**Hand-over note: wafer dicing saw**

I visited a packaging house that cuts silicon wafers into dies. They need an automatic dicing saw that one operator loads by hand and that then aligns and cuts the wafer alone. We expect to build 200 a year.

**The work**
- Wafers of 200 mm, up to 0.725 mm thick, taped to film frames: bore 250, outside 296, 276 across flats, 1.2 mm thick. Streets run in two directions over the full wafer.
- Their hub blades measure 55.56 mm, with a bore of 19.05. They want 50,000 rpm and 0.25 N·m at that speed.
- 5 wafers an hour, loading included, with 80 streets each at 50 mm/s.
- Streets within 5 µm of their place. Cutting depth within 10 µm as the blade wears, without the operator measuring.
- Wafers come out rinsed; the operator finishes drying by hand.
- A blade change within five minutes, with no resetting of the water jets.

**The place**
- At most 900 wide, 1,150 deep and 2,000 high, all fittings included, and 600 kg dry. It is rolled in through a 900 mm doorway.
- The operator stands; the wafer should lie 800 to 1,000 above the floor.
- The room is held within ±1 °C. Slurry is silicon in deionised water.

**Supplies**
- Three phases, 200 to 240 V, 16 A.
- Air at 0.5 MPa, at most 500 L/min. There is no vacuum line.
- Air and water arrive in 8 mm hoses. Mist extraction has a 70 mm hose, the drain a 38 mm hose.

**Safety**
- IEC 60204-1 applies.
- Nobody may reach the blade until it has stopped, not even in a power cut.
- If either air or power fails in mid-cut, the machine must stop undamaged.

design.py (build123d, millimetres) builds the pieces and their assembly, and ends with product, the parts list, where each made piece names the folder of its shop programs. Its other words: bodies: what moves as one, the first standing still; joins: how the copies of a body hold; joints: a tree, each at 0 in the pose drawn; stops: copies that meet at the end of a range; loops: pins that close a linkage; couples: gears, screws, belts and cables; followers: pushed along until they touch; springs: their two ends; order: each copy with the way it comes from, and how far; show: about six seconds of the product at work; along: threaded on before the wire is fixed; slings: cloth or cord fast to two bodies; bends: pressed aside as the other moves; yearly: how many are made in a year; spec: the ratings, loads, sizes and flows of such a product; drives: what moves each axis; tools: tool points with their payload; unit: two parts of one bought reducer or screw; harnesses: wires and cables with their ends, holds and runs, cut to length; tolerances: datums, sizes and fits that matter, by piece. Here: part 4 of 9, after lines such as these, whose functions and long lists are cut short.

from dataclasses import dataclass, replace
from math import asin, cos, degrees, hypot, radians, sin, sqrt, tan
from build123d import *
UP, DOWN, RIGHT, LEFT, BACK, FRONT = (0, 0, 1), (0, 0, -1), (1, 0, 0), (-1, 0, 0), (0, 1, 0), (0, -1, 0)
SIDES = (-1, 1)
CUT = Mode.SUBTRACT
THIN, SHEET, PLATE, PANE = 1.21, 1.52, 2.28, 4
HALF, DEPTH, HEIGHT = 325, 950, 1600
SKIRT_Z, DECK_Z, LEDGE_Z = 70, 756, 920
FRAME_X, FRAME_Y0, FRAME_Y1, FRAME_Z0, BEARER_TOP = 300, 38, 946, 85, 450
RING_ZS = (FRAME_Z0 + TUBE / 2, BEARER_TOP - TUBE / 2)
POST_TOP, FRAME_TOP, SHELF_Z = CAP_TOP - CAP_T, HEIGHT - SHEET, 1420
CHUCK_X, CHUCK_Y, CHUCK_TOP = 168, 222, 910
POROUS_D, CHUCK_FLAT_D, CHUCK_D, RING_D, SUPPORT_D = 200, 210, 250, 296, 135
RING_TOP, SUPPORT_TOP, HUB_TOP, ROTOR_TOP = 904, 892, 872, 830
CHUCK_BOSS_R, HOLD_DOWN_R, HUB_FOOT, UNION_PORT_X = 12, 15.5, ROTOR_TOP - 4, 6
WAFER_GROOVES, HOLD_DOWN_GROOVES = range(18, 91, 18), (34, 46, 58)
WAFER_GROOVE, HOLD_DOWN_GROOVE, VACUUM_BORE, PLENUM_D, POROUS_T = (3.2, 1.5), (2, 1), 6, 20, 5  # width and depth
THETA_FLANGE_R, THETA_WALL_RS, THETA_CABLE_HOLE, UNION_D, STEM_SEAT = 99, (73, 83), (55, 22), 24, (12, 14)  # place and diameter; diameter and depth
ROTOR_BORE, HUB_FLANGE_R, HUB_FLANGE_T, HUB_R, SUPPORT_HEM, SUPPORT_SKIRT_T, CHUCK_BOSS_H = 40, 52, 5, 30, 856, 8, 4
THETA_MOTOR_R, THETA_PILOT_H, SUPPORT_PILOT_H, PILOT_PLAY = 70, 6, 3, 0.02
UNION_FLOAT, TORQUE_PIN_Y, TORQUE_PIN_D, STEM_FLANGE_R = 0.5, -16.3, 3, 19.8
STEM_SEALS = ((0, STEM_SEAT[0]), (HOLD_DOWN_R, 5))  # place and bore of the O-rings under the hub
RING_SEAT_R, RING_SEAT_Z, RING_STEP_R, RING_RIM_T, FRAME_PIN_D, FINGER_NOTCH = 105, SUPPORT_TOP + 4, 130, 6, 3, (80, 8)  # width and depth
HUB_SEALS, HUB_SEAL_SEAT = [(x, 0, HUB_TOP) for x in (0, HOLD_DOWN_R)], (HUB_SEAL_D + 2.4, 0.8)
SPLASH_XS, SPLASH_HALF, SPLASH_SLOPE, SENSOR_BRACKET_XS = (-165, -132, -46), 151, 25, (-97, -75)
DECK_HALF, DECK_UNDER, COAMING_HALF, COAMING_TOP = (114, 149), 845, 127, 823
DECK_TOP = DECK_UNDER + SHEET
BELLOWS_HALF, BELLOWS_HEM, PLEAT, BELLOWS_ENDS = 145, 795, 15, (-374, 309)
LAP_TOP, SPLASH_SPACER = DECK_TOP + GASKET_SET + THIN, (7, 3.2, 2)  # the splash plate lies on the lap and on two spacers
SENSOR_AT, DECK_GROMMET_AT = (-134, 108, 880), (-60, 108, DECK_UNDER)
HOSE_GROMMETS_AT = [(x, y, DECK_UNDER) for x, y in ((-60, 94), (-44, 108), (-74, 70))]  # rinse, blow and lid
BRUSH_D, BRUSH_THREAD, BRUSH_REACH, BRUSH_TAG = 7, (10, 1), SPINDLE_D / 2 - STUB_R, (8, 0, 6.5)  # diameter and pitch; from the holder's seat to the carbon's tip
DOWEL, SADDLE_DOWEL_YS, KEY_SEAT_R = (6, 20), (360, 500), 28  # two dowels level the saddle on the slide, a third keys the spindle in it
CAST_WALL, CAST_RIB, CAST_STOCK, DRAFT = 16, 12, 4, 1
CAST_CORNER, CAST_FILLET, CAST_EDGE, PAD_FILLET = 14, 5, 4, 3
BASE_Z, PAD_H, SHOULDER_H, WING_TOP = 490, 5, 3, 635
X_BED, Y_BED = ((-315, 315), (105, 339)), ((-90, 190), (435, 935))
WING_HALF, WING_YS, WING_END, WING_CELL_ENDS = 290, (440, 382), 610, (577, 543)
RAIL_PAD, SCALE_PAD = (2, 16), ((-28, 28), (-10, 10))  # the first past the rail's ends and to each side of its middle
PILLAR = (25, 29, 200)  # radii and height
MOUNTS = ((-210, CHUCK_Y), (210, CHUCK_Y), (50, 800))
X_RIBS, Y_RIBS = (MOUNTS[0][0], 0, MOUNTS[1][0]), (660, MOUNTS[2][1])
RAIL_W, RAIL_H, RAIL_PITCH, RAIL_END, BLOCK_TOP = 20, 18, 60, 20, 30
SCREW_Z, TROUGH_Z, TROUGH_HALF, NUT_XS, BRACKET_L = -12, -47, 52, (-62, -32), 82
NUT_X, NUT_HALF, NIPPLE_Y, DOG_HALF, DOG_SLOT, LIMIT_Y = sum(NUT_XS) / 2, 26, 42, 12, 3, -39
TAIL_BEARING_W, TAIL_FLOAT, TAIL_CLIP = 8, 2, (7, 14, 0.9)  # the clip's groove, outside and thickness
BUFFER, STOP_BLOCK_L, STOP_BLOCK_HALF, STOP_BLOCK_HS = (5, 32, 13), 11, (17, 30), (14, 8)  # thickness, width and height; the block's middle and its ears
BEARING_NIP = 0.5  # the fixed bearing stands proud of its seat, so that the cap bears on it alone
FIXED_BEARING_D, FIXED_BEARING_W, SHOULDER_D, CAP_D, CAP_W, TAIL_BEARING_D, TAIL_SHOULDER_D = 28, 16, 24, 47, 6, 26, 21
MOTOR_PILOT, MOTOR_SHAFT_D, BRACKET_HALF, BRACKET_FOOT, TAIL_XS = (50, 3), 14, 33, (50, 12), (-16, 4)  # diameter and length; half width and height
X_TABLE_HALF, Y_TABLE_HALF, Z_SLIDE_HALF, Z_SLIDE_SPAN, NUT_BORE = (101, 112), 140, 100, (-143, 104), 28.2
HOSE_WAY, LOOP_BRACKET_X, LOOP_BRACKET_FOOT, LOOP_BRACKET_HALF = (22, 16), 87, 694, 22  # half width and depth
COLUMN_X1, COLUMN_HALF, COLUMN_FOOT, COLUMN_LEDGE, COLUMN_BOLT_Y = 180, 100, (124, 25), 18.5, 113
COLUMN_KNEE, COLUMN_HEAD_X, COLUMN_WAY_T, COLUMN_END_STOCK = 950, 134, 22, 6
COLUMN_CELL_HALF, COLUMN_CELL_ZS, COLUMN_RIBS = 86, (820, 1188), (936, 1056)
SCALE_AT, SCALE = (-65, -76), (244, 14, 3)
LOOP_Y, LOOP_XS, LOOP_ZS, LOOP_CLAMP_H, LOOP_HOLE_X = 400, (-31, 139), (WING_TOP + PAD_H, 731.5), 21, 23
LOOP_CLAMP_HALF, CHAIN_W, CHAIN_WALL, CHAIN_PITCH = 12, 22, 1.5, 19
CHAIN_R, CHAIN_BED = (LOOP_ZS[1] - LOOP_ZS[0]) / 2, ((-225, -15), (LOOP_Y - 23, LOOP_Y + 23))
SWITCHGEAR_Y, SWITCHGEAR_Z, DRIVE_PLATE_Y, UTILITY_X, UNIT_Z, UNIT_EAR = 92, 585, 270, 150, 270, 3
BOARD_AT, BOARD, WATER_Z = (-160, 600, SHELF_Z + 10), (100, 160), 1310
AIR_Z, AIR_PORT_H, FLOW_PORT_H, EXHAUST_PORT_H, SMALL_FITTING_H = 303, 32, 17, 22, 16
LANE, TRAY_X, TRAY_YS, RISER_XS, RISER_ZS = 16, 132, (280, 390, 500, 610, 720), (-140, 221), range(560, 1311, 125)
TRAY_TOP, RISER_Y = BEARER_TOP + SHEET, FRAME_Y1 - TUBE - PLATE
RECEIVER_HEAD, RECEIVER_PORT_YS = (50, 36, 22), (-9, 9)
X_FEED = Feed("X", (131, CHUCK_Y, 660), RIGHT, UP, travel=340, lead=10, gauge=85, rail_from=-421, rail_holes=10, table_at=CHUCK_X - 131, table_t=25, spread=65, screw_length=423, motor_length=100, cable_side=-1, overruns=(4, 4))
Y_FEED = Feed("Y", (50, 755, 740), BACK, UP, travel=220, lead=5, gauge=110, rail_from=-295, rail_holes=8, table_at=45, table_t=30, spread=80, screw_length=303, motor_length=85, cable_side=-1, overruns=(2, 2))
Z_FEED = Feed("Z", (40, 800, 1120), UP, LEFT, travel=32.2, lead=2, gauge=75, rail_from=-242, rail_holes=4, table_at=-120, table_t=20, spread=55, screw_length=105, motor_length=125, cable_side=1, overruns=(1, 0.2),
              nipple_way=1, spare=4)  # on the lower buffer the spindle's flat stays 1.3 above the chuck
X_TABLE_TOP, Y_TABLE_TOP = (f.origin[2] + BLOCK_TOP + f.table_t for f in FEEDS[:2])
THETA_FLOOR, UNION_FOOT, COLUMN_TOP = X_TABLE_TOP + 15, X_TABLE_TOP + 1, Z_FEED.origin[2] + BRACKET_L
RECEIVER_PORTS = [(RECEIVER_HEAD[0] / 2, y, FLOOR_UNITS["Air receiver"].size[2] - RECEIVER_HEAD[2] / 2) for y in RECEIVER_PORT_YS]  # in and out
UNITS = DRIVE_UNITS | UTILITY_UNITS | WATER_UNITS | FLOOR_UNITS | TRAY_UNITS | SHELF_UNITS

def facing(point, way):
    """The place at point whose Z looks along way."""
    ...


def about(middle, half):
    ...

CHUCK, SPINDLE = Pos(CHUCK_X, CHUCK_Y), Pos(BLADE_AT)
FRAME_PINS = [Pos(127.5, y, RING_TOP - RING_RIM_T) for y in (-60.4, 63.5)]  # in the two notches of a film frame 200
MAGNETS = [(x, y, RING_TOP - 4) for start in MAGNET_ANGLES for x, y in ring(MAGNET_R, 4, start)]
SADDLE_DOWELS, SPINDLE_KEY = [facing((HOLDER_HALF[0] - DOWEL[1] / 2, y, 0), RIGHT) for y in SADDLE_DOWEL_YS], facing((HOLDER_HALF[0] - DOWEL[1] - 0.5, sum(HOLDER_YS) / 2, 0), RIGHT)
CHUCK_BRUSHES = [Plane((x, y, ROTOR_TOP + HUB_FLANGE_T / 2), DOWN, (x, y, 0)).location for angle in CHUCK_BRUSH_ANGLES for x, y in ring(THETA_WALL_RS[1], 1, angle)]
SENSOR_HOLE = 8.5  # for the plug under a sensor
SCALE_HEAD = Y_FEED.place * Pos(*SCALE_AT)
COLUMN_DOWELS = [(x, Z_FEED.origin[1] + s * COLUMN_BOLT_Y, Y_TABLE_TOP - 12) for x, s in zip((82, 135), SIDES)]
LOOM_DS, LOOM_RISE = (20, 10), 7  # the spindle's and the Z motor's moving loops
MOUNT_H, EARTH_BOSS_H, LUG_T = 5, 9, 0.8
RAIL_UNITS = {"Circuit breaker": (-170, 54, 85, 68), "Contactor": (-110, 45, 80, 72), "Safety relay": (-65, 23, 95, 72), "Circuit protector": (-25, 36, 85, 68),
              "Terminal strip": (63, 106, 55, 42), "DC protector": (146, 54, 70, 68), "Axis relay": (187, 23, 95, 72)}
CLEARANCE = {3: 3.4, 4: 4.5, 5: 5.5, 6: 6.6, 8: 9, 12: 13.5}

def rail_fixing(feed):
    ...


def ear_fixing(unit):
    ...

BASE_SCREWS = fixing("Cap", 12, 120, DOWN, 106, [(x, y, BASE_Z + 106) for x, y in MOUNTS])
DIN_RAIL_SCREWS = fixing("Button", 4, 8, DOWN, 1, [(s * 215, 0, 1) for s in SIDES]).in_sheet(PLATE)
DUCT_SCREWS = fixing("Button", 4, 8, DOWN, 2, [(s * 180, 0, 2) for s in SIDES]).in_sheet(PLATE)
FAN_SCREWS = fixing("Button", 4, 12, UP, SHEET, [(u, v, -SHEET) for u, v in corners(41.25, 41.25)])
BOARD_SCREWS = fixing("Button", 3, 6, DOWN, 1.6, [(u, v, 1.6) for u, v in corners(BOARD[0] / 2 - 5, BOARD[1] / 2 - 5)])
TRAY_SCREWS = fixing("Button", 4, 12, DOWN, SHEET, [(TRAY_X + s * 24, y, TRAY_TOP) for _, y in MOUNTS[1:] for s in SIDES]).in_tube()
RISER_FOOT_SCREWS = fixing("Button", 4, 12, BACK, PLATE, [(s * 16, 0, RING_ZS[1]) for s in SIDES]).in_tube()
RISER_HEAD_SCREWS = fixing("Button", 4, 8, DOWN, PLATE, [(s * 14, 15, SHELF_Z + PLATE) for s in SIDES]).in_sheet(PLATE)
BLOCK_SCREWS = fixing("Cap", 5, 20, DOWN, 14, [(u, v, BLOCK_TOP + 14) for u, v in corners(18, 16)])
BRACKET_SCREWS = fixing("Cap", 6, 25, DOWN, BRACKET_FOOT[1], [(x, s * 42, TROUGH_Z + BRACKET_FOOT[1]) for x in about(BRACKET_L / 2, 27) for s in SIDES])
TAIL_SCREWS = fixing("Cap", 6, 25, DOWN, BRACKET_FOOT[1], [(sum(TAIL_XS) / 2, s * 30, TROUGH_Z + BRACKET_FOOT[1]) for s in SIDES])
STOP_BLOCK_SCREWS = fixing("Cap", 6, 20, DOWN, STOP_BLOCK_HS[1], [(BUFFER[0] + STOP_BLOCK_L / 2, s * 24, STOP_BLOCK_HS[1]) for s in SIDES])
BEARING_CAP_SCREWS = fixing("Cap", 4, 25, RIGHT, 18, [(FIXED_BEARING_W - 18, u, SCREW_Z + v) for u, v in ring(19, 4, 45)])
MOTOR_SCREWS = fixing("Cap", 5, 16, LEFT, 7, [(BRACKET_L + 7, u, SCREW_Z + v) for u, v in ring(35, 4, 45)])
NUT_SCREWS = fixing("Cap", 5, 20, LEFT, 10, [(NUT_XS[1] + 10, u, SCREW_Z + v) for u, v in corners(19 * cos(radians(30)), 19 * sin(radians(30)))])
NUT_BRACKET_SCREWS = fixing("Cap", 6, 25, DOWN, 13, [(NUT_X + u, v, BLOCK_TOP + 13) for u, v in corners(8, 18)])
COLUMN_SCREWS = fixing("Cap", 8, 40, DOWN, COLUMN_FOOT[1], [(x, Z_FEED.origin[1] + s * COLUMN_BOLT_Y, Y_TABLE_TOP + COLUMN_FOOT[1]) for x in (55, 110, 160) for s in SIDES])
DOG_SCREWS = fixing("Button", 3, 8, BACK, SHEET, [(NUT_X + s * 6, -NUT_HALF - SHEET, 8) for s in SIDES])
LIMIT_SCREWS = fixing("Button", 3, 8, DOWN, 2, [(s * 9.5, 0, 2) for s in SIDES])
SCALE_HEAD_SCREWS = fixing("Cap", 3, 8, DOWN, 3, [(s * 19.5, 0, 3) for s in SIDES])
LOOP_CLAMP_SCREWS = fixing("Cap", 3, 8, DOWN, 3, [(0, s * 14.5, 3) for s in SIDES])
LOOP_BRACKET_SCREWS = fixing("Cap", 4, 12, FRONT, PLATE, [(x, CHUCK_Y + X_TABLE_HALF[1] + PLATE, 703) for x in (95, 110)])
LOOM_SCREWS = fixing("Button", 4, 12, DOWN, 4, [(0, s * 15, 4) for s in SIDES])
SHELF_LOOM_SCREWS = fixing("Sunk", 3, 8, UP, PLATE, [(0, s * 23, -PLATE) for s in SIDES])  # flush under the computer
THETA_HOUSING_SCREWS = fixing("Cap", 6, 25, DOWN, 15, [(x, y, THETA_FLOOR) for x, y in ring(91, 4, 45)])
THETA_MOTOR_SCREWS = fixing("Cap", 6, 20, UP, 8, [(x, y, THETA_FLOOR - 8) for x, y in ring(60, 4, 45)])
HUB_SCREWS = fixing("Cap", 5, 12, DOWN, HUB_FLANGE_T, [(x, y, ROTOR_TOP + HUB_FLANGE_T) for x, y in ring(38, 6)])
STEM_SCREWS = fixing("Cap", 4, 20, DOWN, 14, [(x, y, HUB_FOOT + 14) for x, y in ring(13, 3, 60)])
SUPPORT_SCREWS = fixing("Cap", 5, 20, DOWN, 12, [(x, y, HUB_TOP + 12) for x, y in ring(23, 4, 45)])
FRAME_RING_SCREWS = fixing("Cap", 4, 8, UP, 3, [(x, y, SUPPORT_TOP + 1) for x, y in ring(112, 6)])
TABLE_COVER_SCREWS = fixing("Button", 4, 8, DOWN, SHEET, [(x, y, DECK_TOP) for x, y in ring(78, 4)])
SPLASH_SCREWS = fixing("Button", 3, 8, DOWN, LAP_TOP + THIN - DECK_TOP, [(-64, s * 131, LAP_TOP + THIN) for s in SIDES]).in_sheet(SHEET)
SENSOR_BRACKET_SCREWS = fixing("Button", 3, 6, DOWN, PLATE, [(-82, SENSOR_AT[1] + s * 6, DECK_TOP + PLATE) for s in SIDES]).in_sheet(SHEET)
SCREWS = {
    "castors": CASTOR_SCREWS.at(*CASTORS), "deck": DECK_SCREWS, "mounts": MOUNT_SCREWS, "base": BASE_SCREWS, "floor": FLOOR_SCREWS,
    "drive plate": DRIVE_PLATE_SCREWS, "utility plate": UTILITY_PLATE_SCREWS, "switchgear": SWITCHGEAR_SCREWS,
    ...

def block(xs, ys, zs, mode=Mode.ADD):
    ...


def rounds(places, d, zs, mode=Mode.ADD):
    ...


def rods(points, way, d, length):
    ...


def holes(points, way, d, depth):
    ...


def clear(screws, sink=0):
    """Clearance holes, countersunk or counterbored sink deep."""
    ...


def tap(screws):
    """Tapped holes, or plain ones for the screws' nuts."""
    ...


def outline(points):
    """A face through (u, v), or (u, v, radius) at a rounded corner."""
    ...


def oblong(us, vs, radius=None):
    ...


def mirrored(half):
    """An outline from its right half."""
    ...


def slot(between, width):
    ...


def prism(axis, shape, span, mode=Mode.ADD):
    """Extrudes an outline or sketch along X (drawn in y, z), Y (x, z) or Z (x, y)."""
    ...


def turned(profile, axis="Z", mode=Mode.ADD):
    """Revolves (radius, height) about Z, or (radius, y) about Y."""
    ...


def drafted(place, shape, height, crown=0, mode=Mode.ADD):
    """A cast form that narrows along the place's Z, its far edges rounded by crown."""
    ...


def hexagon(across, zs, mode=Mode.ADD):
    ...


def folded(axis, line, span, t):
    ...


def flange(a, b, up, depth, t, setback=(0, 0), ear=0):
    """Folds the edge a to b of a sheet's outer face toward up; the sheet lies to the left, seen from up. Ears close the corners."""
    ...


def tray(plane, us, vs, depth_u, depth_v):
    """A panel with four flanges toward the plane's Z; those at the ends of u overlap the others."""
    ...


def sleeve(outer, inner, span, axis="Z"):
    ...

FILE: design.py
def tie_slots(stations, count):
    """Rows of slots; a cable tie passes round the bridge between two of them."""
    with BuildSketch(mode=Mode.PRIVATE) as slots:
        with Locations(*[(0, station) for station in stations]), GridLocations(LANE, 0, count, 1):
            SlotOverall(12, 4, rotation=90)
    return slots.sketch


def make_cable_tray():
    half, ys = 35, (MOUNTS[1][1] - 15, MOUNTS[2][1] + 15)
    with BuildPart() as p:
        block(about(0, half), ys, (BEARER_TOP, TRAY_TOP))
        for s in SIDES:
            flange(*[(s * half, y, TRAY_TOP) for y in ys[::-s]], DOWN, 15, SHEET, (45, 45))
        prism("Z", tie_slots(TRAY_YS, 4), (BEARER_TOP, TRAY_TOP), CUT)
        clear(TRAY_SCREWS.at(Pos(-TRAY_X, 0)))
    return p.part

def make_riser():
    half, zs = 27, (RING_ZS[1] - 15, SHELF_Z - 15)
    with BuildPart() as p:
        folded("X", [(24, SHELF_Z), (0, SHELF_Z), (0, zs[0])], about(0, half - 2 * PLATE), PLATE)
        for s in SIDES:
            flange(*[(s * half, 0, z) for z in zs[::-s]], BACK, 18, PLATE, (45, 0)[::-s])
        prism("Y", tie_slots(RISER_ZS, 3), (0, PLATE), CUT)
        clear(RISER_FOOT_SCREWS)
        tap(RISER_HEAD_SCREWS)
    return p.part


def make_earth_stud():
    with BuildPart() as p:
        for d, foot, height in ((12, 0, EARTH_BOSS_H), (5, EARTH_BOSS_H, 8), (10, EARTH_BOSS_H + 3, 0.6)):
            rods([(0, 0, foot)], UP, d, height)
        hexagon(8, (EARTH_BOSS_H + 3.6, EARTH_BOSS_H + 7.6))
    return p.part


def make_io_board():
    with BuildPart() as p:
        prism("Z", oblong(about(0, BOARD[0] / 2), about(0, BOARD[1] / 2), 2), (0, 1.6))
        rounds(BOARD_SCREWS.places, 3.2, (-1.6, 0), CUT)
    return p.part


def make_din_rail():
    half = [(13.5, 0), (13.5, 6.5), (17.5, 6.5), (17.5, 7.5), (12.5, 7.5), (12.5, 1)]  # top-hat rail 35 x 7.5, EN 60715
    with BuildPart() as p:
        prism("X", mirrored(half), about(0, 225))
        clear(DIN_RAIL_SCREWS)
    return p.part


def make_wire_duct():
    with BuildPart() as p:
        block(about(0, 225), about(0, 20), (0, 40))
        block(about(0, 225), about(0, 18.5), (2, 40), CUT)
        with Locations((0, 0, 25)), GridLocations(25, 0, 17, 1):
            Box(15, 40, 30, mode=CUT)
        clear(DUCT_SCREWS)
    return p.part


def make_tie_mount():
    with BuildPart() as p:
        prism("Z", oblong(about(0, 9.5), about(0, 9.5), 2), (0, 1.5))
        block(about(0, 5), about(0, 5), (1.5, MOUNT_H))
        block(about(0, 2.5), about(0, 5), (1.5, 3.5), CUT)
    return p.part


def make_loom_clamp(d):
    """A hinged band on a foot, which is screwed on from either side."""
    with BuildPart() as p:
        prism("Z", oblong(about(0, 7), about(0, 28), 3), (0, LOOM_SCREWS.grip))
        block(about(0, 4), about(0, 8), (0, LOOM_RISE))
        for across, mode in ((d + 5, Mode.ADD), (d, CUT)):
            rounds([facing((0, 0, LOOM_RISE + d / 2), BACK)], across, about(0, 8), mode)
        clear(LOOM_SCREWS)
        tap(SHELF_LOOM_SCREWS)
    return p.part


def make_rail_unit(name):
    _, width, length, height = RAIL_UNITS[name]
    half = [(17, 4), (length / 2, 4), (length / 2, 0.7 * height), (length / 4, 0.7 * height), (length / 4, height)]
    foot = [(-17, 6.5), (-17.5, 6.5), (-17.5, 7.5), (17.5, 7.5), (17.5, 6.5), (17, 6.5)]
    poles = max(round(width / 16), 2)
    with BuildPart() as p:
        prism("X", mirrored(half) + foot, about(0, width / 2))
        holes([((k + 0.5) * width / poles - width / 2, s * 0.375 * length, 0.7 * height) for k in range(poles) for s in SIDES], DOWN, 6, 6)
    return p.part


def unit_foot(name):
    width, length, height = UNITS[name].size
    prism("Z", oblong(about(0, width / 2), about(0, length / 2 + 13), 3), (0, UNIT_EAR))
    clear(ear_fixing(UNITS[name]))
    return width, length, height


def make_cased_unit(name):
    """Drives, supplies and the computer: a ribbed case with two rows of terminals."""
    with BuildPart() as p:
        width, length, height = unit_foot(name)
        prism("Z", oblong(about(0, width / 2), about(0, length / 2), 2), (UNIT_EAR, height - 8))
        for s in SIDES:
            block(about(0, 7), about(s * length / 4, length / 6), (height - 8, height))
        with Locations(*[(s * width / 2, 0, z) for s in SIDES for z in (14, 24, 34)]):
            Box(8, length, 5, mode=CUT)
    return p.part


def make_bowl_unit(name):
    """Air filters: a ported head over a bowl."""
    with BuildPart() as p:
        width, length, height = unit_foot(name)
        block(about(0, width / 2), (length / 2 - 75, length / 2 - 30), (UNIT_EAR, 58))
        rods([(0, -length / 2, 32)], BACK, 42, length - 75)
        rods([(0, length / 2 - 30, 32)], BACK, 34, 30)
        rods([(0, length / 2 - 52, 58)], UP, 36, height - 58)
        holes([(-width / 2, length / 2 - 52, AIR_PORT_H)], RIGHT, 8, width)
    return p.part


def make_valve_unit(name, gallery=None, exhaust=False):
    """Valves, ejectors and flow sensors: a ported body under a coil or display. A gallery (height, depth) enters from the side."""
    unit = UNITS[name]
    with BuildPart() as p:
        width, length, height = unit_foot(name)
        block(about(0, width / 2), about(0, length / 2), (UNIT_EAR, height / 2))
        prism("Z", oblong(about(0, width / 2 - 1), (-length / 6, length / 2), 3), (height / 2, height))
        for k, d in enumerate(unit.ports):
            holes([unit.port(k)], DOWN, d, 12)
        if gallery:
            holes([(width / 2, 0, gallery[0])], LEFT, 8, gallery[1])
        if exhaust:
            holes([(0, length / 2, EXHAUST_PORT_H)], FRONT, 8, 12)
    return p.part


def junction_socket(k):
    return 17 * (k // 2 - 2), 11 * SIDES[k % 2], UNITS["Junction box"].size[2]


def make_junction_box():
    with BuildPart() as p:
        width, length, height = unit_foot("Junction box")
        prism("Z", oblong(about(0, width / 2), about(0, length / 2), 4), (UNIT_EAR, height - 4))
        rods([junction_socket(k) for k in range(10)], DOWN, 10, 4)
    return p.part


def make_transformer():
    with BuildPart() as p:
        width, length, height = unit_foot("Transformer")
        block(about(0, width / 2), about(0, 38), (UNIT_EAR, height))
        prism("Z", oblong(about(0, 50), about(0, length / 2 - 3), 18), (30, height - 27))
    return p.part


def make_air_receiver():
    head_w, head_l, head_h = RECEIVER_HEAD
    with BuildPart() as p:
        width, _, height = unit_foot("Air receiver")
        turned([(0, UNIT_EAR), (width / 2, UNIT_EAR, 15), (width / 2, height - head_h, 25), (0, height - head_h)])
        block(about(0, head_w / 2), about(0, head_l / 2), (height - head_h, height))
        holes(RECEIVER_PORTS, LEFT, 6, 12)
    return p.part


def make_braking_resistor():
    with BuildPart() as p:
        width, length, height = unit_foot("Braking resistor")
        block(about(0, width / 2), about(0, length / 2), (UNIT_EAR, height))
        with Locations((0, 0, height)), GridLocations(10, 0, 5, 1):
            Box(5, length, 6, mode=CUT)
    return p.part


def make_fan():
    with BuildPart() as p:
        prism("Z", oblong(about(0, 46), about(0, 46), 5), (0, 25))
        turned(oblong((18, 44), (0, 25)), mode=CUT)
        with Locations((0, 0, 12.5)), PolarLocations(31, 7):
            Box(28, 22, 1.5, rotation=(40, 0, 0))
        tap(FAN_SCREWS)
    return p.part


def make_bulkhead(thread, across, bore):
    with BuildPart() as p:
        hexagon(across, (0, 6))
        turned([(0, -16), (thread / 2, -16), (thread / 2, 14), (thread / 2 - 2, 18), (0, 18)])
        holes([(0, 0, -16)], UP, bore, 34)
    return p.part


def make_isolator():
    with BuildPart() as p:
        turned([(0, -45), (10, -45), (10, -14), (11, -14), (11, 0), (26, 0), (26, 5), (18, 7), (0, 7)])
        prism("Z", oblong(about(0, 22), about(0, 5), 4), (7, 22))
    return p.part


# Base and feed axes

def bed_section(feed, half):
    """What is machined away across a bed: the screw's trough, the rail seats, and the shoulder that aligns the master rail."""
    master, above = feed.gauge + RAIL_W / 2, SHOULDER_H + 2 * CAST_STOCK
    return [(-half, 0), (-TROUGH_HALF, 0), (-TROUGH_HALF, TROUGH_Z), (TROUGH_HALF, TROUGH_Z), (TROUGH_HALF, 0), (master, 0), (master, SHOULDER_H), (half, SHOULDER_H), (half, above), (-half, above)]


def channel_section(half, floor, top, radius):
    """A drafted U across a bed."""
    lean = (top - floor) * tan(radians(2 * DRAFT))
    return [(-half - lean, top), (-half, floor, radius), (half, floor, radius), (half + lean, top)]


def along_feed(feed, section, xs, mode=Mode.ADD):
    extrude(feed.place * (Plane.YZ.offset(xs[0]) * outline(section)), xs[1] - xs[0], dir=feed.along, mode=mode)


BED_SPANS = {X_FEED: ((-450, 190), 120), Y_FEED: ((-325, 185), 143), Z_FEED: ((-330, 92), 127)}  # length and half width of the machined face
CAST_TROUGH = channel_section(TROUGH_HALF - CAST_STOCK - 2, TROUGH_Z + CAST_STOCK, SHOULDER_H + 2 * CAST_STOCK, 6)
TROUGH_SHELL = channel_section(TROUGH_HALF + CAST_RIB - 2, TROUGH_Z - CAST_WALL, 0, CAST_CORNER)
BASE_SLING, COLUMN_SLING = ((Y_BED[0][0], 720, 580), RIGHT, 60, 280), ((135, 700, 1000), BACK, 25, 200)  # mouth, way, diameter, depth
HOOK_HOLES = [(s * 105, X_BED[1][0], 545) for s in SIDES]
COLUMN_CLAMPING = [Z_FEED.place * Pos(x, s * 30, TROUGH_Z) for x in (-270, -210) for s in SIDES]  # the casting is screwed to the mill's table here


def bed_screws(feed):
    return [SCREWS[key] for kind in ("rails", "bracket", "tail", "limits", "stops") if (key := f"{feed.name} {kind}") in SCREWS]


def feed_seat(feed):
    xs, half = BED_SPANS[feed]
    along_feed(feed, bed_section(feed, half), xs, CUT)
    for screws in bed_screws(feed):
        tap(screws)
    rounds([feed.place * place for place in feed.limits], SENSOR_HOLE, (-CAST_WALL - 6, 0), CUT)


def between_ribs(span, ribs):
    edges = [span[0], *[edge for rib in ribs for edge in about(rib, CAST_RIB / 2)], span[1]]
    return list(zip(edges[::2], edges[1::2]))


def base_form():
    """The casting's outside, with machining stock: two beds, a wing in each corner between them, and pads."""
    parting, root, (left, right) = BASE_Z - CAST_STOCK, X_BED[1][1] - CAST_WALL, Y_BED[0]
    wings = [(-WING_HALF, root), (WING_HALF, root), (WING_HALF, WING_YS[1], 2 * CAST_CORNER), (right - CAST_WALL, WING_END), (left + CAST_WALL, WING_END), (-WING_HALF, WING_YS[0], 2 * CAST_CORNER)]
    pads = [(feed.place * rail, ((-RAIL_PAD[0], feed.rail_length + RAIL_PAD[0]), about(0, RAIL_PAD[1])), SHOULDER_H) for feed in (X_FEED, Y_FEED) for rail in feed.rails]
    with BuildPart(mode=Mode.PRIVATE) as p:
        for feed, bed in ((X_FEED, X_BED), (Y_FEED, Y_BED)):
            drafted(Pos(0, 0, parting), oblong(*bed, CAST_CORNER), feed.origin[2] - PAD_H - parting, CAST_EDGE)
            along_feed(feed, CAST_TROUGH, BED_SPANS[feed][0], CUT)
        drafted(Pos(0, 0, parting), wings, WING_TOP - parting, 2 * CAST_EDGE)
        fillet(p.edges(Select.NEW), CAST_FILLET)
        for place, pad, shoulder in (*pads, (SCALE_HEAD, SCALE_PAD, 0), (Pos(0, 0, LOOP_ZS[0]), CHAIN_BED, 0)):
            drafted(place * Pos(0, 0, -2 * PAD_H), oblong(*pad, CAST_FILLET), 2 * PAD_H + shoulder + CAST_STOCK)
            fillet(p.edges(Select.NEW), PAD_FILLET)
    return p.part


def base_cells():
    """Outline and roof height of each cored cell."""
    w, ((x0, x1), (y0, y1)), ((u0, u1), (v0, v1)) = CAST_WALL, X_BED, Y_BED
    under_x = [oblong(xs, (y0 + w, y1 - w)) for xs in between_ribs((x0 + w, x1 - w), X_RIBS)]
    under_y = [oblong((u0 + w, u1 - w), ys) for ys in between_ribs((v0 + w, v1 - w), Y_RIBS)]
    under_wings = [[(u, y1), (u, tip), (s * (WING_HALF - w), y - w / 2), (s * (WING_HALF - w), y1)] for s, u, y, tip in zip(SIDES, (u0, u1), WING_YS, WING_CELL_ENDS)]
    under_wings.append(oblong((u0 + w, u1 - w), (y1, v0)))
    return [(cell, top - w) for cells, top in ((under_x, X_FEED.origin[2] - PAD_H), (under_y, Y_FEED.origin[2] - PAD_H), (under_wings, WING_TOP)) for cell in cells]


def base_cores():
    """The cells are open below and rise into galleries under the rails; a pillar stands over each mount."""
    parting = BASE_Z - CAST_STOCK
    with BuildPart(mode=Mode.PRIVATE) as p:
        for cell, roof in base_cells():
            drafted(Pos(0, 0, parting), cell, roof - parting)
        for feed in (X_FEED, Y_FEED):
            along_feed(feed, TROUGH_SHELL, BED_SPANS[feed][0], CUT)
        with Locations(*[(x, y, parting) for x, y in MOUNTS]):
            Cone(*PILLAR, align=(Align.CENTER, Align.CENTER, Align.MIN), mode=CUT)
        fillet(p.edges().filter_by_position(Axis.Z, BASE_Z, DECK_Z), CAST_FILLET)
    return p.part


def make_base():
    with BuildPart() as p:
        add(base_form())
        add(base_cores(), mode=CUT)
        block(about(0, HALF), (0, DEPTH), (BEARER_TOP, BASE_Z), CUT)
        block(*CHAIN_BED, (LOOP_ZS[0], LOOP_ZS[0] + 2 * CAST_STOCK), CUT)
        for feed in (X_FEED, Y_FEED):
            feed_seat(feed)
            rounds([feed.place * feed.outlet], 16, (-45, 0), CUT)
        rounds([SCALE_HEAD], SENSOR_HOLE, (-30, 0), CUT)
        holes([(LOOP_HOLE_X, LOOP_Y, WING_TOP)], DOWN, 30, CAST_WALL)
        holes(BASE_SLING[:1], *BASE_SLING[1:])
        holes(HOOK_HOLES, BACK, 50, CAST_WALL + 4)
        for key in ("scale head", "loop on base", "base earth"):
            tap(SCREWS[key])
        clear(BASE_SCREWS, sink=100)
    return p.part


def guide_section(play):
    half = [(RAIL_W / 2 + play, -play), (RAIL_W / 2 + play, 7 + play), (7 + play, 9 + play), (7 + play, 11 - play), (RAIL_W / 2 + play, 13 - play), (RAIL_W / 2 + play, RAIL_H + play)]
    return mirrored(half)


def make_rail(feed):
    with BuildPart() as p:
        prism("X", guide_section(0), (0, feed.rail_length))
        clear(rail_fixing(feed), sink=RAIL_H)
    return p.part


def make_guide_block():
    with BuildPart() as p:
        block(about(0, 25.5), about(0, 22), (4, BLOCK_TOP))
        prism("X", oblong(about(0, 21), (4.5, BLOCK_TOP - 1), 2), about(0, 37))
        prism("X", guide_section(0.03), about(0, 37), CUT)
        rods([(37, 0, 24)], RIGHT, 7, 3)
        rods([(40, 0, 24)], RIGHT, 4.5, 6)  # grease nipple
        tap(BLOCK_SCREWS)
    return p.part


def on_screw(x):
    """A place on a feed's screw axis, looking toward the motor."""
    return facing((x, 0, SCREW_Z), RIGHT)


def make_ball_screw(feed):
    with BuildPart() as p:
        for d, span in ((16, (-feed.screw_length, 0)), (12, (0, 28)), (10, (28, 48))):
            rounds([on_screw(0)], d, span)
        for d, span in ((10.005, (0, TAIL_BEARING_W)), (TAIL_CLIP[0], (-3, 0)), (9.9, (-3, -TAIL_CLIP[2] - 0.05))):  # the tail bearing's seat is k5
            rounds([on_screw(-feed.screw_length - TAIL_BEARING_W)], d, span)
    return p.part


def make_ball_nut(feed):
    """Its angled grease nipple points along the trough, toward the table's nearer edge."""
    elbow = (NUT_XS[1] + 5, NIPPLE_Y, SCREW_Z)
    with BuildPart() as p:
        rounds([on_screw(NUT_XS[1])], 48, (0, 10))
        block(about(NUT_XS[1], 10), about(0, 24), about(SCREW_Z, 20), Mode.INTERSECT)
        rounds([on_screw(NUT_XS[1])], 28, (-32, 0))
        rounds([on_screw(NUT_XS[1])], 16.1, (-32, 10), CUT)
        rods([elbow], FRONT, 7, NIPPLE_Y - 23)
        block(*[about(middle, 4.5) for middle in elbow])
        rods([elbow], (feed.nipple_way, 0, 0), 6.5, 13)
        clear(NUT_SCREWS)
    return p.part


def make_nut_bracket():
    with BuildPart() as p:
        prism("X", [(-NUT_HALF, BLOCK_TOP), (-NUT_HALF, -30), (-14, TROUGH_Z + 5), (14, TROUGH_Z + 5), (NUT_HALF, -30), (NUT_HALF, BLOCK_TOP)], NUT_XS)
        rounds([on_screw(0)], NUT_BORE, NUT_XS, CUT)
        for screws in (NUT_SCREWS, NUT_BRACKET_SCREWS, DOG_SCREWS):
            tap(screws)
    return p.part


def make_limit_dog():
    """Its slots set the point at which the limit trips."""
    blade = LIMIT_Y + SHEET / 2
    with BuildPart() as p:
        folded("X", [(blade, TROUGH_Z + 15), (blade, -2), (-NUT_HALF, -2), (-NUT_HALF, 14)], about(NUT_X, DOG_HALF), SHEET)
        for x, y, z in (place.position for place in DOG_SCREWS.places):
            prism("Y", Pos(x, z) * Rot(0, 0, 90) * slot(DOG_SLOT, CLEARANCE[DOG_SCREWS.d]), (y, y + SHEET), CUT)
    return p.part


def make_limit_sensor():
    with BuildPart() as p:
        prism("Z", oblong(about(0, 13), about(0, 7), 3), (0, 2))
        block(about(0, 3.5), about(0, 7), (2, 22))
        block(about(0, 3.5), about(0, 2.5), (13, 22), CUT)
        clear(LIMIT_SCREWS)
    return p.part


def make_linear_scale():
    length, width, thickness = SCALE
    with BuildPart() as p:
        block(about(Y_FEED.table_at, length / 2), about(SCALE_AT[1], width / 2), (BLOCK_TOP - thickness, BLOCK_TOP))
    return p.part


def make_scale_head():
    with BuildPart() as p:
        prism("Z", oblong(about(0, 24), about(0, 7), 3), (0, 3))
        block(about(0, 15), about(0, 7), (3, BLOCK_TOP - SCALE[2] - 0.8))
        clear(SCALE_HEAD_SCREWS)
    return p.part


def make_loop_clamp():
    with BuildPart() as p:
        prism("Z", oblong(about(0, LOOP_CLAMP_HALF), about(0, 19), 3), (0, 3))
        block(about(0, LOOP_CLAMP_HALF), about(0, CHAIN_W / 2), (0, LOOP_CLAMP_H))
        holes([(-LOOP_CLAMP_HALF, 0, LOOP_CLAMP_H / 2)], RIGHT, 15.7, 2 * LOOP_CLAMP_HALF)
        clear(LOOP_CLAMP_SCREWS)
    return p.part


def make_energy_chain():
    """Leads the X table's cables and hoses. Its links hinge on its back, and their wedge gaps close in the bend."""
    reach, outer, inner = LOOP_XS[1] - LOOP_XS[0], CHAIN_R + LOOP_CLAMP_H / 2, CHAIN_R - LOOP_CLAMP_H / 2
    back, gap = outer - CHAIN_WALL, CHAIN_PITCH * LOOP_CLAMP_H / outer
    with BuildPart() as p:
        with BuildSketch(Plane.YZ, mode=Mode.PRIVATE) as section, Locations((0, CHAIN_R)):
            Rectangle(CHAIN_W, LOOP_CLAMP_H)
            Rectangle(CHAIN_W - 2 * CHAIN_WALL, LOOP_CLAMP_H - 2 * CHAIN_WALL, mode=CUT)
        extrude(section.sketch, reach, dir=RIGHT)
        revolve(section.sketch, Axis((0, 0, 0), FRONT), 180)
        for x in range(CHAIN_PITCH // 2, reach, CHAIN_PITCH):
            prism("Y", [(x - 0.3, back), (x + 0.3, back), (x + gap / 2, inner), (x - gap / 2, inner)], about(0, CHAIN_W / 2), CUT)
        with BuildSketch(mode=Mode.PRIVATE) as slits, PolarLocations(back - LOOP_CLAMP_H / 2, 9, 100, 180):
            Rectangle(LOOP_CLAMP_H, 0.6)
        prism("Y", slits.sketch, about(0, CHAIN_W / 2), CUT)
    return p.part


def make_loop_bracket():
    face, (x0, x1) = CHUCK_Y + X_TABLE_HALF[1], about(LOOP_XS[1], LOOP_CLAMP_HALF)
    front, rear = about(LOOP_Y, LOOP_BRACKET_HALF)
    with BuildPart() as p:
        folded("X", [(rear, LOOP_ZS[1]), (face, LOOP_ZS[1]), (face, LOOP_BRACKET_FOOT)], (LOOP_BRACKET_X, x1), PLATE)
        prism("Z", [(LOOP_BRACKET_X, face + 12), (x0, front), (x0, rear), (LOOP_BRACKET_X, rear)], about(LOOP_ZS[1], PLATE), CUT)
        clear(LOOP_BRACKET_SCREWS)
        tap(SCREWS["loop on table"])
    return p.part


def make_drive_bracket():
    """One stepped bore holds the screw's fixed bearing and the motor in line; the coupling is clamped through the window."""
    xs, window = (-CAP_W, BRACKET_L), oblong((FIXED_BEARING_W + CAP_W, BRACKET_L - 13), about(0, 20), 8)
    with BuildPart() as p:
        block(xs, about(0, BRACKET_HALF), (TROUGH_Z, SCREW_Z + BRACKET_HALF))
        block(xs, about(0, BRACKET_FOOT[0]), (TROUGH_Z, TROUGH_Z + BRACKET_FOOT[1]))
        prism("Z", window, (SCREW_Z, SCREW_Z + BRACKET_HALF), CUT)
        for d, floor in ((SHOULDER_D, -CAP_W), (FIXED_BEARING_D, 0), (CAP_D + 1, FIXED_BEARING_W - BEARING_NIP), (MOTOR_PILOT[0], BRACKET_L - MOTOR_PILOT[1] - 0.5)):
            rounds([on_screw(0)], d, (floor, BRACKET_L), CUT)
        clear(BRACKET_SCREWS)
        clear(BEARING_CAP_SCREWS, sink=CAP_W)
        tap(MOTOR_SCREWS)
    return p.part


def make_bearing_cap():
    """Draws the fixed bearing's outer rings against the bracket's shoulder."""
    with BuildPart() as p:
        sleeve(CAP_D, SHOULDER_D, (0, CAP_W))
        tap(BEARING_CAP_SCREWS.seen_from(on_screw(FIXED_BEARING_W)))
    return p.part


def make_tail_block():
    """The bearing floats in its seat as the screw grows."""
    foot, body, ledge = 38, 21, TROUGH_Z + BRACKET_FOOT[1]
    with BuildPart() as p:
        prism("X", mirrored([(foot, TROUGH_Z), (foot, ledge), (body, ledge, 3.5), (body, SCREW_Z + body - 1, 6)]), TAIL_XS)
        rounds([on_screw(0)], TAIL_BEARING_D, (-TAIL_BEARING_W - TAIL_FLOAT, TAIL_XS[1]), CUT)
        rounds([on_screw(0)], TAIL_SHOULDER_D, TAIL_XS, CUT)
        clear(TAIL_SCREWS)
    return p.part


def make_lock_nut():
    with BuildPart() as p:
        hexagon(17, (2, 10))
        rods([(0, 0, 0)], UP, 16.5, 2)
        holes([(0, 0, 0)], UP, 12, 10)
    return p.part


def make_coupling():
    with BuildPart() as p:
        turned([(5, 0), (16, 0), (16, 12), (13, 12), (13, 22), (16, 22), (16, 34), (7, 34), (7, 17), (5, 17)])
    return p.part


def make_servo_motor(feed):
    face, end = BRACKET_L, BRACKET_L + feed.motor_length
    with BuildPart() as p:
        prism("X", oblong(about(0, 30), about(SCREW_Z, 30), 3), (face, end - 22))  # 60 mm servo flange: pilot 50, four M5 on 70
        rounds(MOTOR_SCREWS.places, 14, (0, feed.motor_length), CUT)
        rounds([on_screw(0)], MOTOR_PILOT[0] - 0.05, (face - MOTOR_PILOT[1], end))
        block(about(feed.outlet.position.X, 11), (0, feed.cable_side * 46), about(SCREW_Z, 12))
        rounds([on_screw(0)], MOTOR_SHAFT_D + 0.1, (face - MOTOR_PILOT[1], face + 40), CUT)
        clear(MOTOR_SCREWS)
    return p.part


def make_buffer():
    thickness, width, height = BUFFER
    with BuildPart() as p:
        block((0, thickness), about(0, width / 2), (STOP_BLOCK_HS[0] - height, STOP_BLOCK_HS[0]))
    return p.part


def make_stop_block():
    """Backs a buffer, which the nut bracket squeezes face on."""
    (middle, ear), (high, low) = STOP_BLOCK_HALF, STOP_BLOCK_HS
    with BuildPart() as p:
        prism("X", mirrored([(ear, 0), (ear, low), (middle, low), (middle, high)]), (BUFFER[0], BUFFER[0] + STOP_BLOCK_L))
        clear(STOP_BLOCK_SCREWS)
    return p.part


def table(feed, xs, ys):
    """A plate on four blocks; the master blocks lie against the lip along one edge."""
    lip = BLOCK_TOP - SHOULDER_H
    prism("Z", oblong(xs, ys, 8), (lip, BLOCK_TOP + feed.table_t))
    block(xs, (ys[0], feed.gauge + 22), (lip, BLOCK_TOP), CUT)
    clear(BLOCK_SCREWS.at(*feed.blocks), sink=feed.table_t)
    clear(NUT_BRACKET_SCREWS, sink=feed.table_t)


def make_x_table():
    middle, top, (half, depth) = X_FEED.table_at, BLOCK_TOP + X_FEED.table_t, HOSE_WAY
    with BuildPart() as p:
        table(X_FEED, about(middle, X_TABLE_HALF[0]), about(0, X_TABLE_HALF[1]))
        prism("Z", oblong(about(middle, half), (-half, X_TABLE_HALF[1] + half), 12), (top - depth, top), CUT)  # way for the vacuum hoses and the motor's cable
        for key in ("theta housing", "loop bracket"):
            tap(SCREWS[key].seen_from(X_FEED.place))
    return p.part


def make_y_table():
    with BuildPart() as p:
        table(Y_FEED, about(Y_FEED.table_at, COLUMN_FOOT[0]), about(0, Y_TABLE_HALF))
        tap(COLUMN_SCREWS.seen_from(Y_FEED.place))
        rounds([Y_FEED.place.inverse() * Pos(point) for point in COLUMN_DOWELS], 6, about(0, Y_FEED.table_t), CUT)
    return p.part


def column_cells():
    """Three cells open to the back, and reach forward into a gallery behind each rail."""
    seat, middle, _ = Z_FEED.origin
    with BuildPart(mode=Mode.PRIVATE) as p:
        for zs in between_ribs(COLUMN_CELL_ZS, COLUMN_RIBS):
            drafted(Plane((COLUMN_X1, middle, 0), FRONT, LEFT).location, oblong(about(0, COLUMN_CELL_HALF), zs), COLUMN_X1 - seat - COLUMN_WAY_T)
        along_feed(Z_FEED, TROUGH_SHELL, BED_SPANS[Z_FEED][0], CUT)
        fillet(p.edges().filter_by_position(Axis.X, seat, COLUMN_X1 - CAST_FILLET), CAST_FILLET)
    return p.part


def column_form():
    """The casting with machining stock."""
    seat, middle, _ = Z_FEED.origin
    parting, low, high, foot = seat - SHOULDER_H - CAST_STOCK, Y_TABLE_TOP - COLUMN_END_STOCK, COLUMN_TOP + COLUMN_END_STOCK, Y_TABLE_TOP + COLUMN_FOOT[1] + CAST_STOCK
    half = [(COLUMN_FOOT[0], low, CAST_EDGE), (COLUMN_FOOT[0], foot, CAST_EDGE), (COLUMN_HALF, foot, CAST_FILLET), (COLUMN_HALF, high, CAST_EDGE)]
    with BuildPart(mode=Mode.PRIVATE) as p:
        drafted(Plane.YZ.offset(parting).location, [(middle + s * u, z, r) for s in SIDES for u, z, r in half[::s]], COLUMN_X1 - parting)
        prism("Y", [(parting, low), (COLUMN_X1, low), (COLUMN_X1, COLUMN_KNEE, 60), (COLUMN_HEAD_X, high), (parting, high)], about(middle, COLUMN_FOOT[0]), Mode.INTERSECT)
        add(column_cells(), mode=CUT)
    return p.part

def make_column():
    with BuildPart() as p:
        add(column_form())
        block((0, HALF), (0, DEPTH), (Y_TABLE_TOP, COLUMN_TOP), Mode.INTERSECT)
        feed_seat(Z_FEED)
        holes(COLUMN_SLING[:1], *COLUMN_SLING[1:])
        holes(COLUMN_DOWELS, UP, 6, 45)
        tap(SCREWS["column loom"])
        rounds(COLUMN_CLAMPING, 6.6, (-CAST_WALL, 0), CUT)
        for y in about(Z_FEED.origin[1], COLUMN_FOOT[0]):
            block((0, HALF), about(y, COLUMN_LEDGE), (Y_TABLE_TOP + COLUMN_FOOT[1], COLUMN_TOP), CUT)
        clear(COLUMN_SCREWS)
    return p.part


def make_z_slide():
    with BuildPart() as p:
        table(Z_FEED, about(Z_FEED.table_at, Z_SLIDE_HALF), Z_SLIDE_SPAN)
        for key in ("saddle", "arm", "z slide loom"):
            tap(SCREWS[key].seen_from(Z_FEED.place))
        rounds([Z_FEED.place.inverse() * SPINDLE * place for place in SADDLE_DOWELS], DOWEL[0], (0, DOWEL[1] + Z_FEED.table_t), CUT)
    return p.part


# Theta unit and chuck

def make_theta_housing():
    (inner, outer), (cable_y, cable_d), pilot = THETA_WALL_RS, THETA_CABLE_HOLE, THETA_MOTOR_R + PILOT_PLAY
    with BuildPart() as p:
        turned([(UNION_D / 2, X_TABLE_TOP), (THETA_FLANGE_R, X_TABLE_TOP), (THETA_FLANGE_R, THETA_FLOOR), (outer, THETA_FLOOR), (outer, DECK_UNDER),
                (inner, DECK_UNDER), (inner, THETA_FLOOR + THETA_PILOT_H), (pilot + 1, THETA_FLOOR + THETA_PILOT_H), (pilot, THETA_FLOOR + THETA_PILOT_H - 1), (pilot, THETA_FLOOR), (UNION_D / 2, THETA_FLOOR)])
        holes([(0, TORQUE_PIN_Y, X_TABLE_TOP)], UP, TORQUE_PIN_D + 2 * UNION_FLOAT, THETA_FLOOR - X_TABLE_TOP)
        holes([(0, cable_y, X_TABLE_TOP)], UP, cable_d, THETA_FLOOR - X_TABLE_TOP)
        clear(THETA_HOUSING_SCREWS)
        clear(THETA_MOTOR_SCREWS, sink=7)
        rounds(CHUCK_BRUSHES, BRUSH_THREAD[0], (-BRUSH_REACH, 1), CUT)
        tap(TABLE_COVER_SCREWS)
    return p.part


def make_theta_motor():
    with BuildPart() as p:
        turned([(20, THETA_FLOOR), (THETA_MOTOR_R, THETA_FLOOR, 1), (THETA_MOTOR_R, ROTOR_TOP - 5, 2), (47.1, ROTOR_TOP - 5), (47.1, ROTOR_TOP - 25), (20, ROTOR_TOP - 25)])
        tap(THETA_MOTOR_SCREWS)
    return p.part


def make_theta_rotor():
    with BuildPart() as p:
        sleeve(94, ROTOR_BORE, (ROTOR_TOP - 25, ROTOR_TOP))
        tap(HUB_SCREWS)
    return p.part


def make_rotary_union():
    """The left port sucks through the stem's bore, the right one through a ring groove. The body hangs on its stem, clear of the housing; a pin keeps it from turning."""
    neck, shoulder = UNION_D / 2 - UNION_FLOAT, THETA_FLOOR + UNION_FLOAT
    with BuildPart() as p:
        turned([(0, UNION_FOOT), (neck, UNION_FOOT), (neck, shoulder), (18, shoulder), (18, 800), (8.02, 800), (8.02, 787), (10, 787), (10, 783), (8.02, 783), (8.02, 770), (7.6, 770), (7.6, 766), (0, 766)])
        rods([(0, TORQUE_PIN_Y, shoulder)], DOWN, TORQUE_PIN_D, 10)
        holes([(s * UNION_PORT_X, 0, UNION_FOOT) for s in SIDES], UP, 5, 6)
        holes([(-UNION_PORT_X, 0, UNION_FOOT)], UP, 3, 51)
        holes([(UNION_PORT_X, 0, UNION_FOOT)], UP, 3, 24)
        holes([(UNION_PORT_X, 0, 738)], RIGHT, 2.5, 4.5)
        holes([(10.5, 0, 736)], UP, 3, 51)
    return p.part


def make_union_stem():
    """Its flange is piloted in the hub and screwed to it, with an O-ring round each passage."""
    pilot = STEM_SEAT[0] / 2 - PILOT_PLAY
    with BuildPart() as p:
        turned([(2, 770), (8, 770), (8, HUB_FOOT - 7), (STEM_FLANGE_R, HUB_FOOT - 7), (STEM_FLANGE_R, HUB_FOOT), (2, HUB_FOOT)])
        for x, bore in STEM_SEALS:
            holes([(x, 0, HUB_FOOT)], DOWN, bore + 2.6, HUB_SEAL_SEAT[1])
        sleeve(2 * pilot, 4, (HUB_FOOT - 1, HUB_FOOT + 10))
        holes([(HOLD_DOWN_R, 0, HUB_FOOT)], DOWN, 3, 5)
        holes([(5, 0, 783)], UP, 3, HUB_FOOT - 785)
        holes([(5, 0, z) for z in (785, HUB_FOOT - 3.5)], RIGHT, 2.5, HOLD_DOWN_R - 5)
        tap(STEM_SCREWS)
    return p.part


def make_mini_elbow():
    with BuildPart() as p:
        turned([(0, 4), (2.5, 4), (2.5, 0), (4.5, 0), (4.5, -12), (0, -12)])
        rods([(0, 0, -7.5)], BACK, 10, 18)
        holes([(0, 0, 4)], DOWN, 2.5, 13)
        holes([(0, 0, -7.5)], BACK, 3, 6)
        holes([(0, 6, -7.5)], BACK, 6, 12)
    return p.part


def make_theta_hub():
    spigot, shoulder, seat_r, seat_top = ROTOR_BORE / 2 - 0.02, ROTOR_TOP + HUB_FLANGE_T, STEM_SEAT[0] / 2, HUB_FOOT + STEM_SEAT[1]
    with BuildPart() as p:
        turned([(seat_r, HUB_FOOT), (spigot, HUB_FOOT), (spigot, ROTOR_TOP), (HUB_FLANGE_R, ROTOR_TOP), (HUB_FLANGE_R, shoulder), (HUB_R, shoulder), (HUB_R, HUB_TOP - 1), (HUB_R - 1, HUB_TOP),
                (VACUUM_BORE / 2, HUB_TOP), (VACUUM_BORE / 2, seat_top), (seat_r, seat_top)])
        holes([(HOLD_DOWN_R, 0, HUB_FOOT)], UP, 4, HUB_TOP - HUB_FOOT)
        clear(HUB_SCREWS)
        clear(STEM_SCREWS, sink=HUB_TOP - HUB_FOOT)
        holes(HUB_SEALS, DOWN, *HUB_SEAL_SEAT)
        tap(SUPPORT_SCREWS)
    return p.part


def make_chuck_support():
    """Its grooves suck the chuck down; its skirt laps the cover's collar."""
    r, floor, (width, depth) = SUPPORT_D / 2, SUPPORT_TOP - CHUCK_BOSS_H - 1, HOLD_DOWN_GROOVE
    pilot, under = HUB_R + PILOT_PLAY, HUB_TOP - SUPPORT_PILOT_H
    with BuildPart() as p:
        turned([(VACUUM_BORE / 2, HUB_TOP), (pilot, HUB_TOP), (pilot, under), (r - SUPPORT_SKIRT_T, under), (r - SUPPORT_SKIRT_T, SUPPORT_HEM), (r, SUPPORT_HEM), (r, SUPPORT_TOP - 1), (r - 1, SUPPORT_TOP),
                (CHUCK_BOSS_R, SUPPORT_TOP), (CHUCK_BOSS_R, floor), (VACUUM_BORE / 2, floor)])
        for groove in HOLD_DOWN_GROOVES:
            turned(oblong(about(groove, width / 2), (SUPPORT_TOP - depth, SUPPORT_TOP)), mode=CUT)
        prism("Z", oblong((HOLD_DOWN_R, HOLD_DOWN_GROOVES[-1]), about(0, width / 2)), (SUPPORT_TOP - depth, SUPPORT_TOP), CUT)
        holes([(HOLD_DOWN_R, 0, HUB_TOP)], UP, 3, SUPPORT_TOP - HUB_TOP)
        clear(SUPPORT_SCREWS, sink=8)
    return p.part


def make_chuck_body():
    floor, foot, boss, (width, depth) = CHUCK_TOP - POROUS_T, SUPPORT_TOP - CHUCK_BOSS_H, CHUCK_BOSS_R - 0.03, WAFER_GROOVE
    with BuildPart() as p:
        # wafer chuck 200: flat top 10 over the wafer
        turned([(VACUUM_BORE / 2, foot), (boss, foot), (boss, SUPPORT_TOP), (RING_SEAT_R, SUPPORT_TOP), (RING_SEAT_R, RING_SEAT_Z), (CHUCK_D / 2, RING_SEAT_Z), (CHUCK_D / 2, RING_TOP - 1),
                (CHUCK_FLAT_D / 2, CHUCK_TOP), (POROUS_D / 2, CHUCK_TOP), (POROUS_D / 2, floor), (PLENUM_D / 2, floor), (PLENUM_D / 2, floor - depth), (VACUUM_BORE / 2, floor - depth)])
        for groove in WAFER_GROOVES:
            turned(oblong(about(groove, width / 2), (floor - depth, floor)), mode=CUT)
        spoke = about(0, WAFER_GROOVES[-1]), about(0, width / 2)
        for s in SIDES:
            prism("Z", oblong(*spoke[::s]), (floor - depth, floor), CUT)
        tap(FRAME_RING_SCREWS)
    return p.part


def make_porous_plate():
    with BuildPart() as p:
        rods([(0, 0, 0)], UP, POROUS_D - 0.1, POROUS_T)  # open-pore alumina with pores of 10 to 25 um, lapped flush with the rim after bonding
    return p.part


def make_frame_ring():
    """Carries a film frame 200 (bore 250, outside 296) on twelve magnets, against two pins."""
    zs, bore, under = (SUPPORT_TOP, RING_TOP), RING_SEAT_R + 0.1, RING_TOP - RING_RIM_T
    width, depth = FINGER_NOTCH
    with BuildPart() as p:
        turned([(bore, SUPPORT_TOP + 1), (RING_STEP_R, SUPPORT_TOP + 1), (RING_STEP_R, under), (RING_D / 2, under), (RING_D / 2, RING_TOP),
                (CHUCK_D / 2 + 1, RING_TOP), (CHUCK_D / 2 + 1, RING_SEAT_Z), (bore, RING_SEAT_Z)])
        for s in SIDES:
            prism("Z", oblong(about(0, width / 2), about(s * RING_D / 2, depth), 4), zs, CUT)
        prism("Z", oblong(about(RING_D / 2, depth), about(0, width / 2), 4), zs, CUT)
        holes([(x, y, z + 3) for x, y, z in MAGNETS], DOWN, 10.1, 6)
        clear(FRAME_RING_SCREWS)
        rounds(FRAME_PINS, FRAME_PIN_D, (0, RING_RIM_T), CUT)
    return p.part


def make_table_cover():
    u, v = DECK_HALF
    with BuildPart() as p:
        tray(Plane((0, 0, DECK_TOP), BACK, DOWN), about(0, v), about(0, u), DECK_TOP - BELLOWS_HEM, SHEET + PLEAT)
        holes([(0, 0, DECK_UNDER)], UP, 2 * HUB_R + 4, SHEET)
        holes([DECK_GROMMET_AT, *HOSE_GROMMETS_AT], UP, 8, SHEET)
        clear(TABLE_COVER_SCREWS)
        for screws in (SPLASH_SCREWS, SENSOR_BRACKET_SCREWS, SCREWS["bellows on table"].seen_from(CHUCK)):
            tap(screws)
    return p.part


def make_cover_collar():
    with BuildPart() as p:
        sleeve(101.6, 97.6, (0, 20))
    return p.part


def make_deck_grommet(d):
    bore = d / 2 + 0.1
    with BuildPart() as p:
        turned([(bore, -2), (5, -2), (5.5, 0), (4, 0), (4, SHEET), (6, SHEET), (5, SHEET + 2), (bore, SHEET + 2)])
    return p.part


def make_splash_plate():
    tip, bend, end = SPLASH_XS
    with BuildPart() as p:
        folded("Y", [(tip, LAP_TOP + (bend - tip) * tan(radians(SPLASH_SLOPE))), (bend, LAP_TOP), (end, LAP_TOP)], about(0, SPLASH_HALF), THIN)
        block((bend + 8, end), about(0, SPLASH_HALF - 28), about(LAP_TOP, 3), CUT)
        clear(SPLASH_SCREWS)
    return p.part
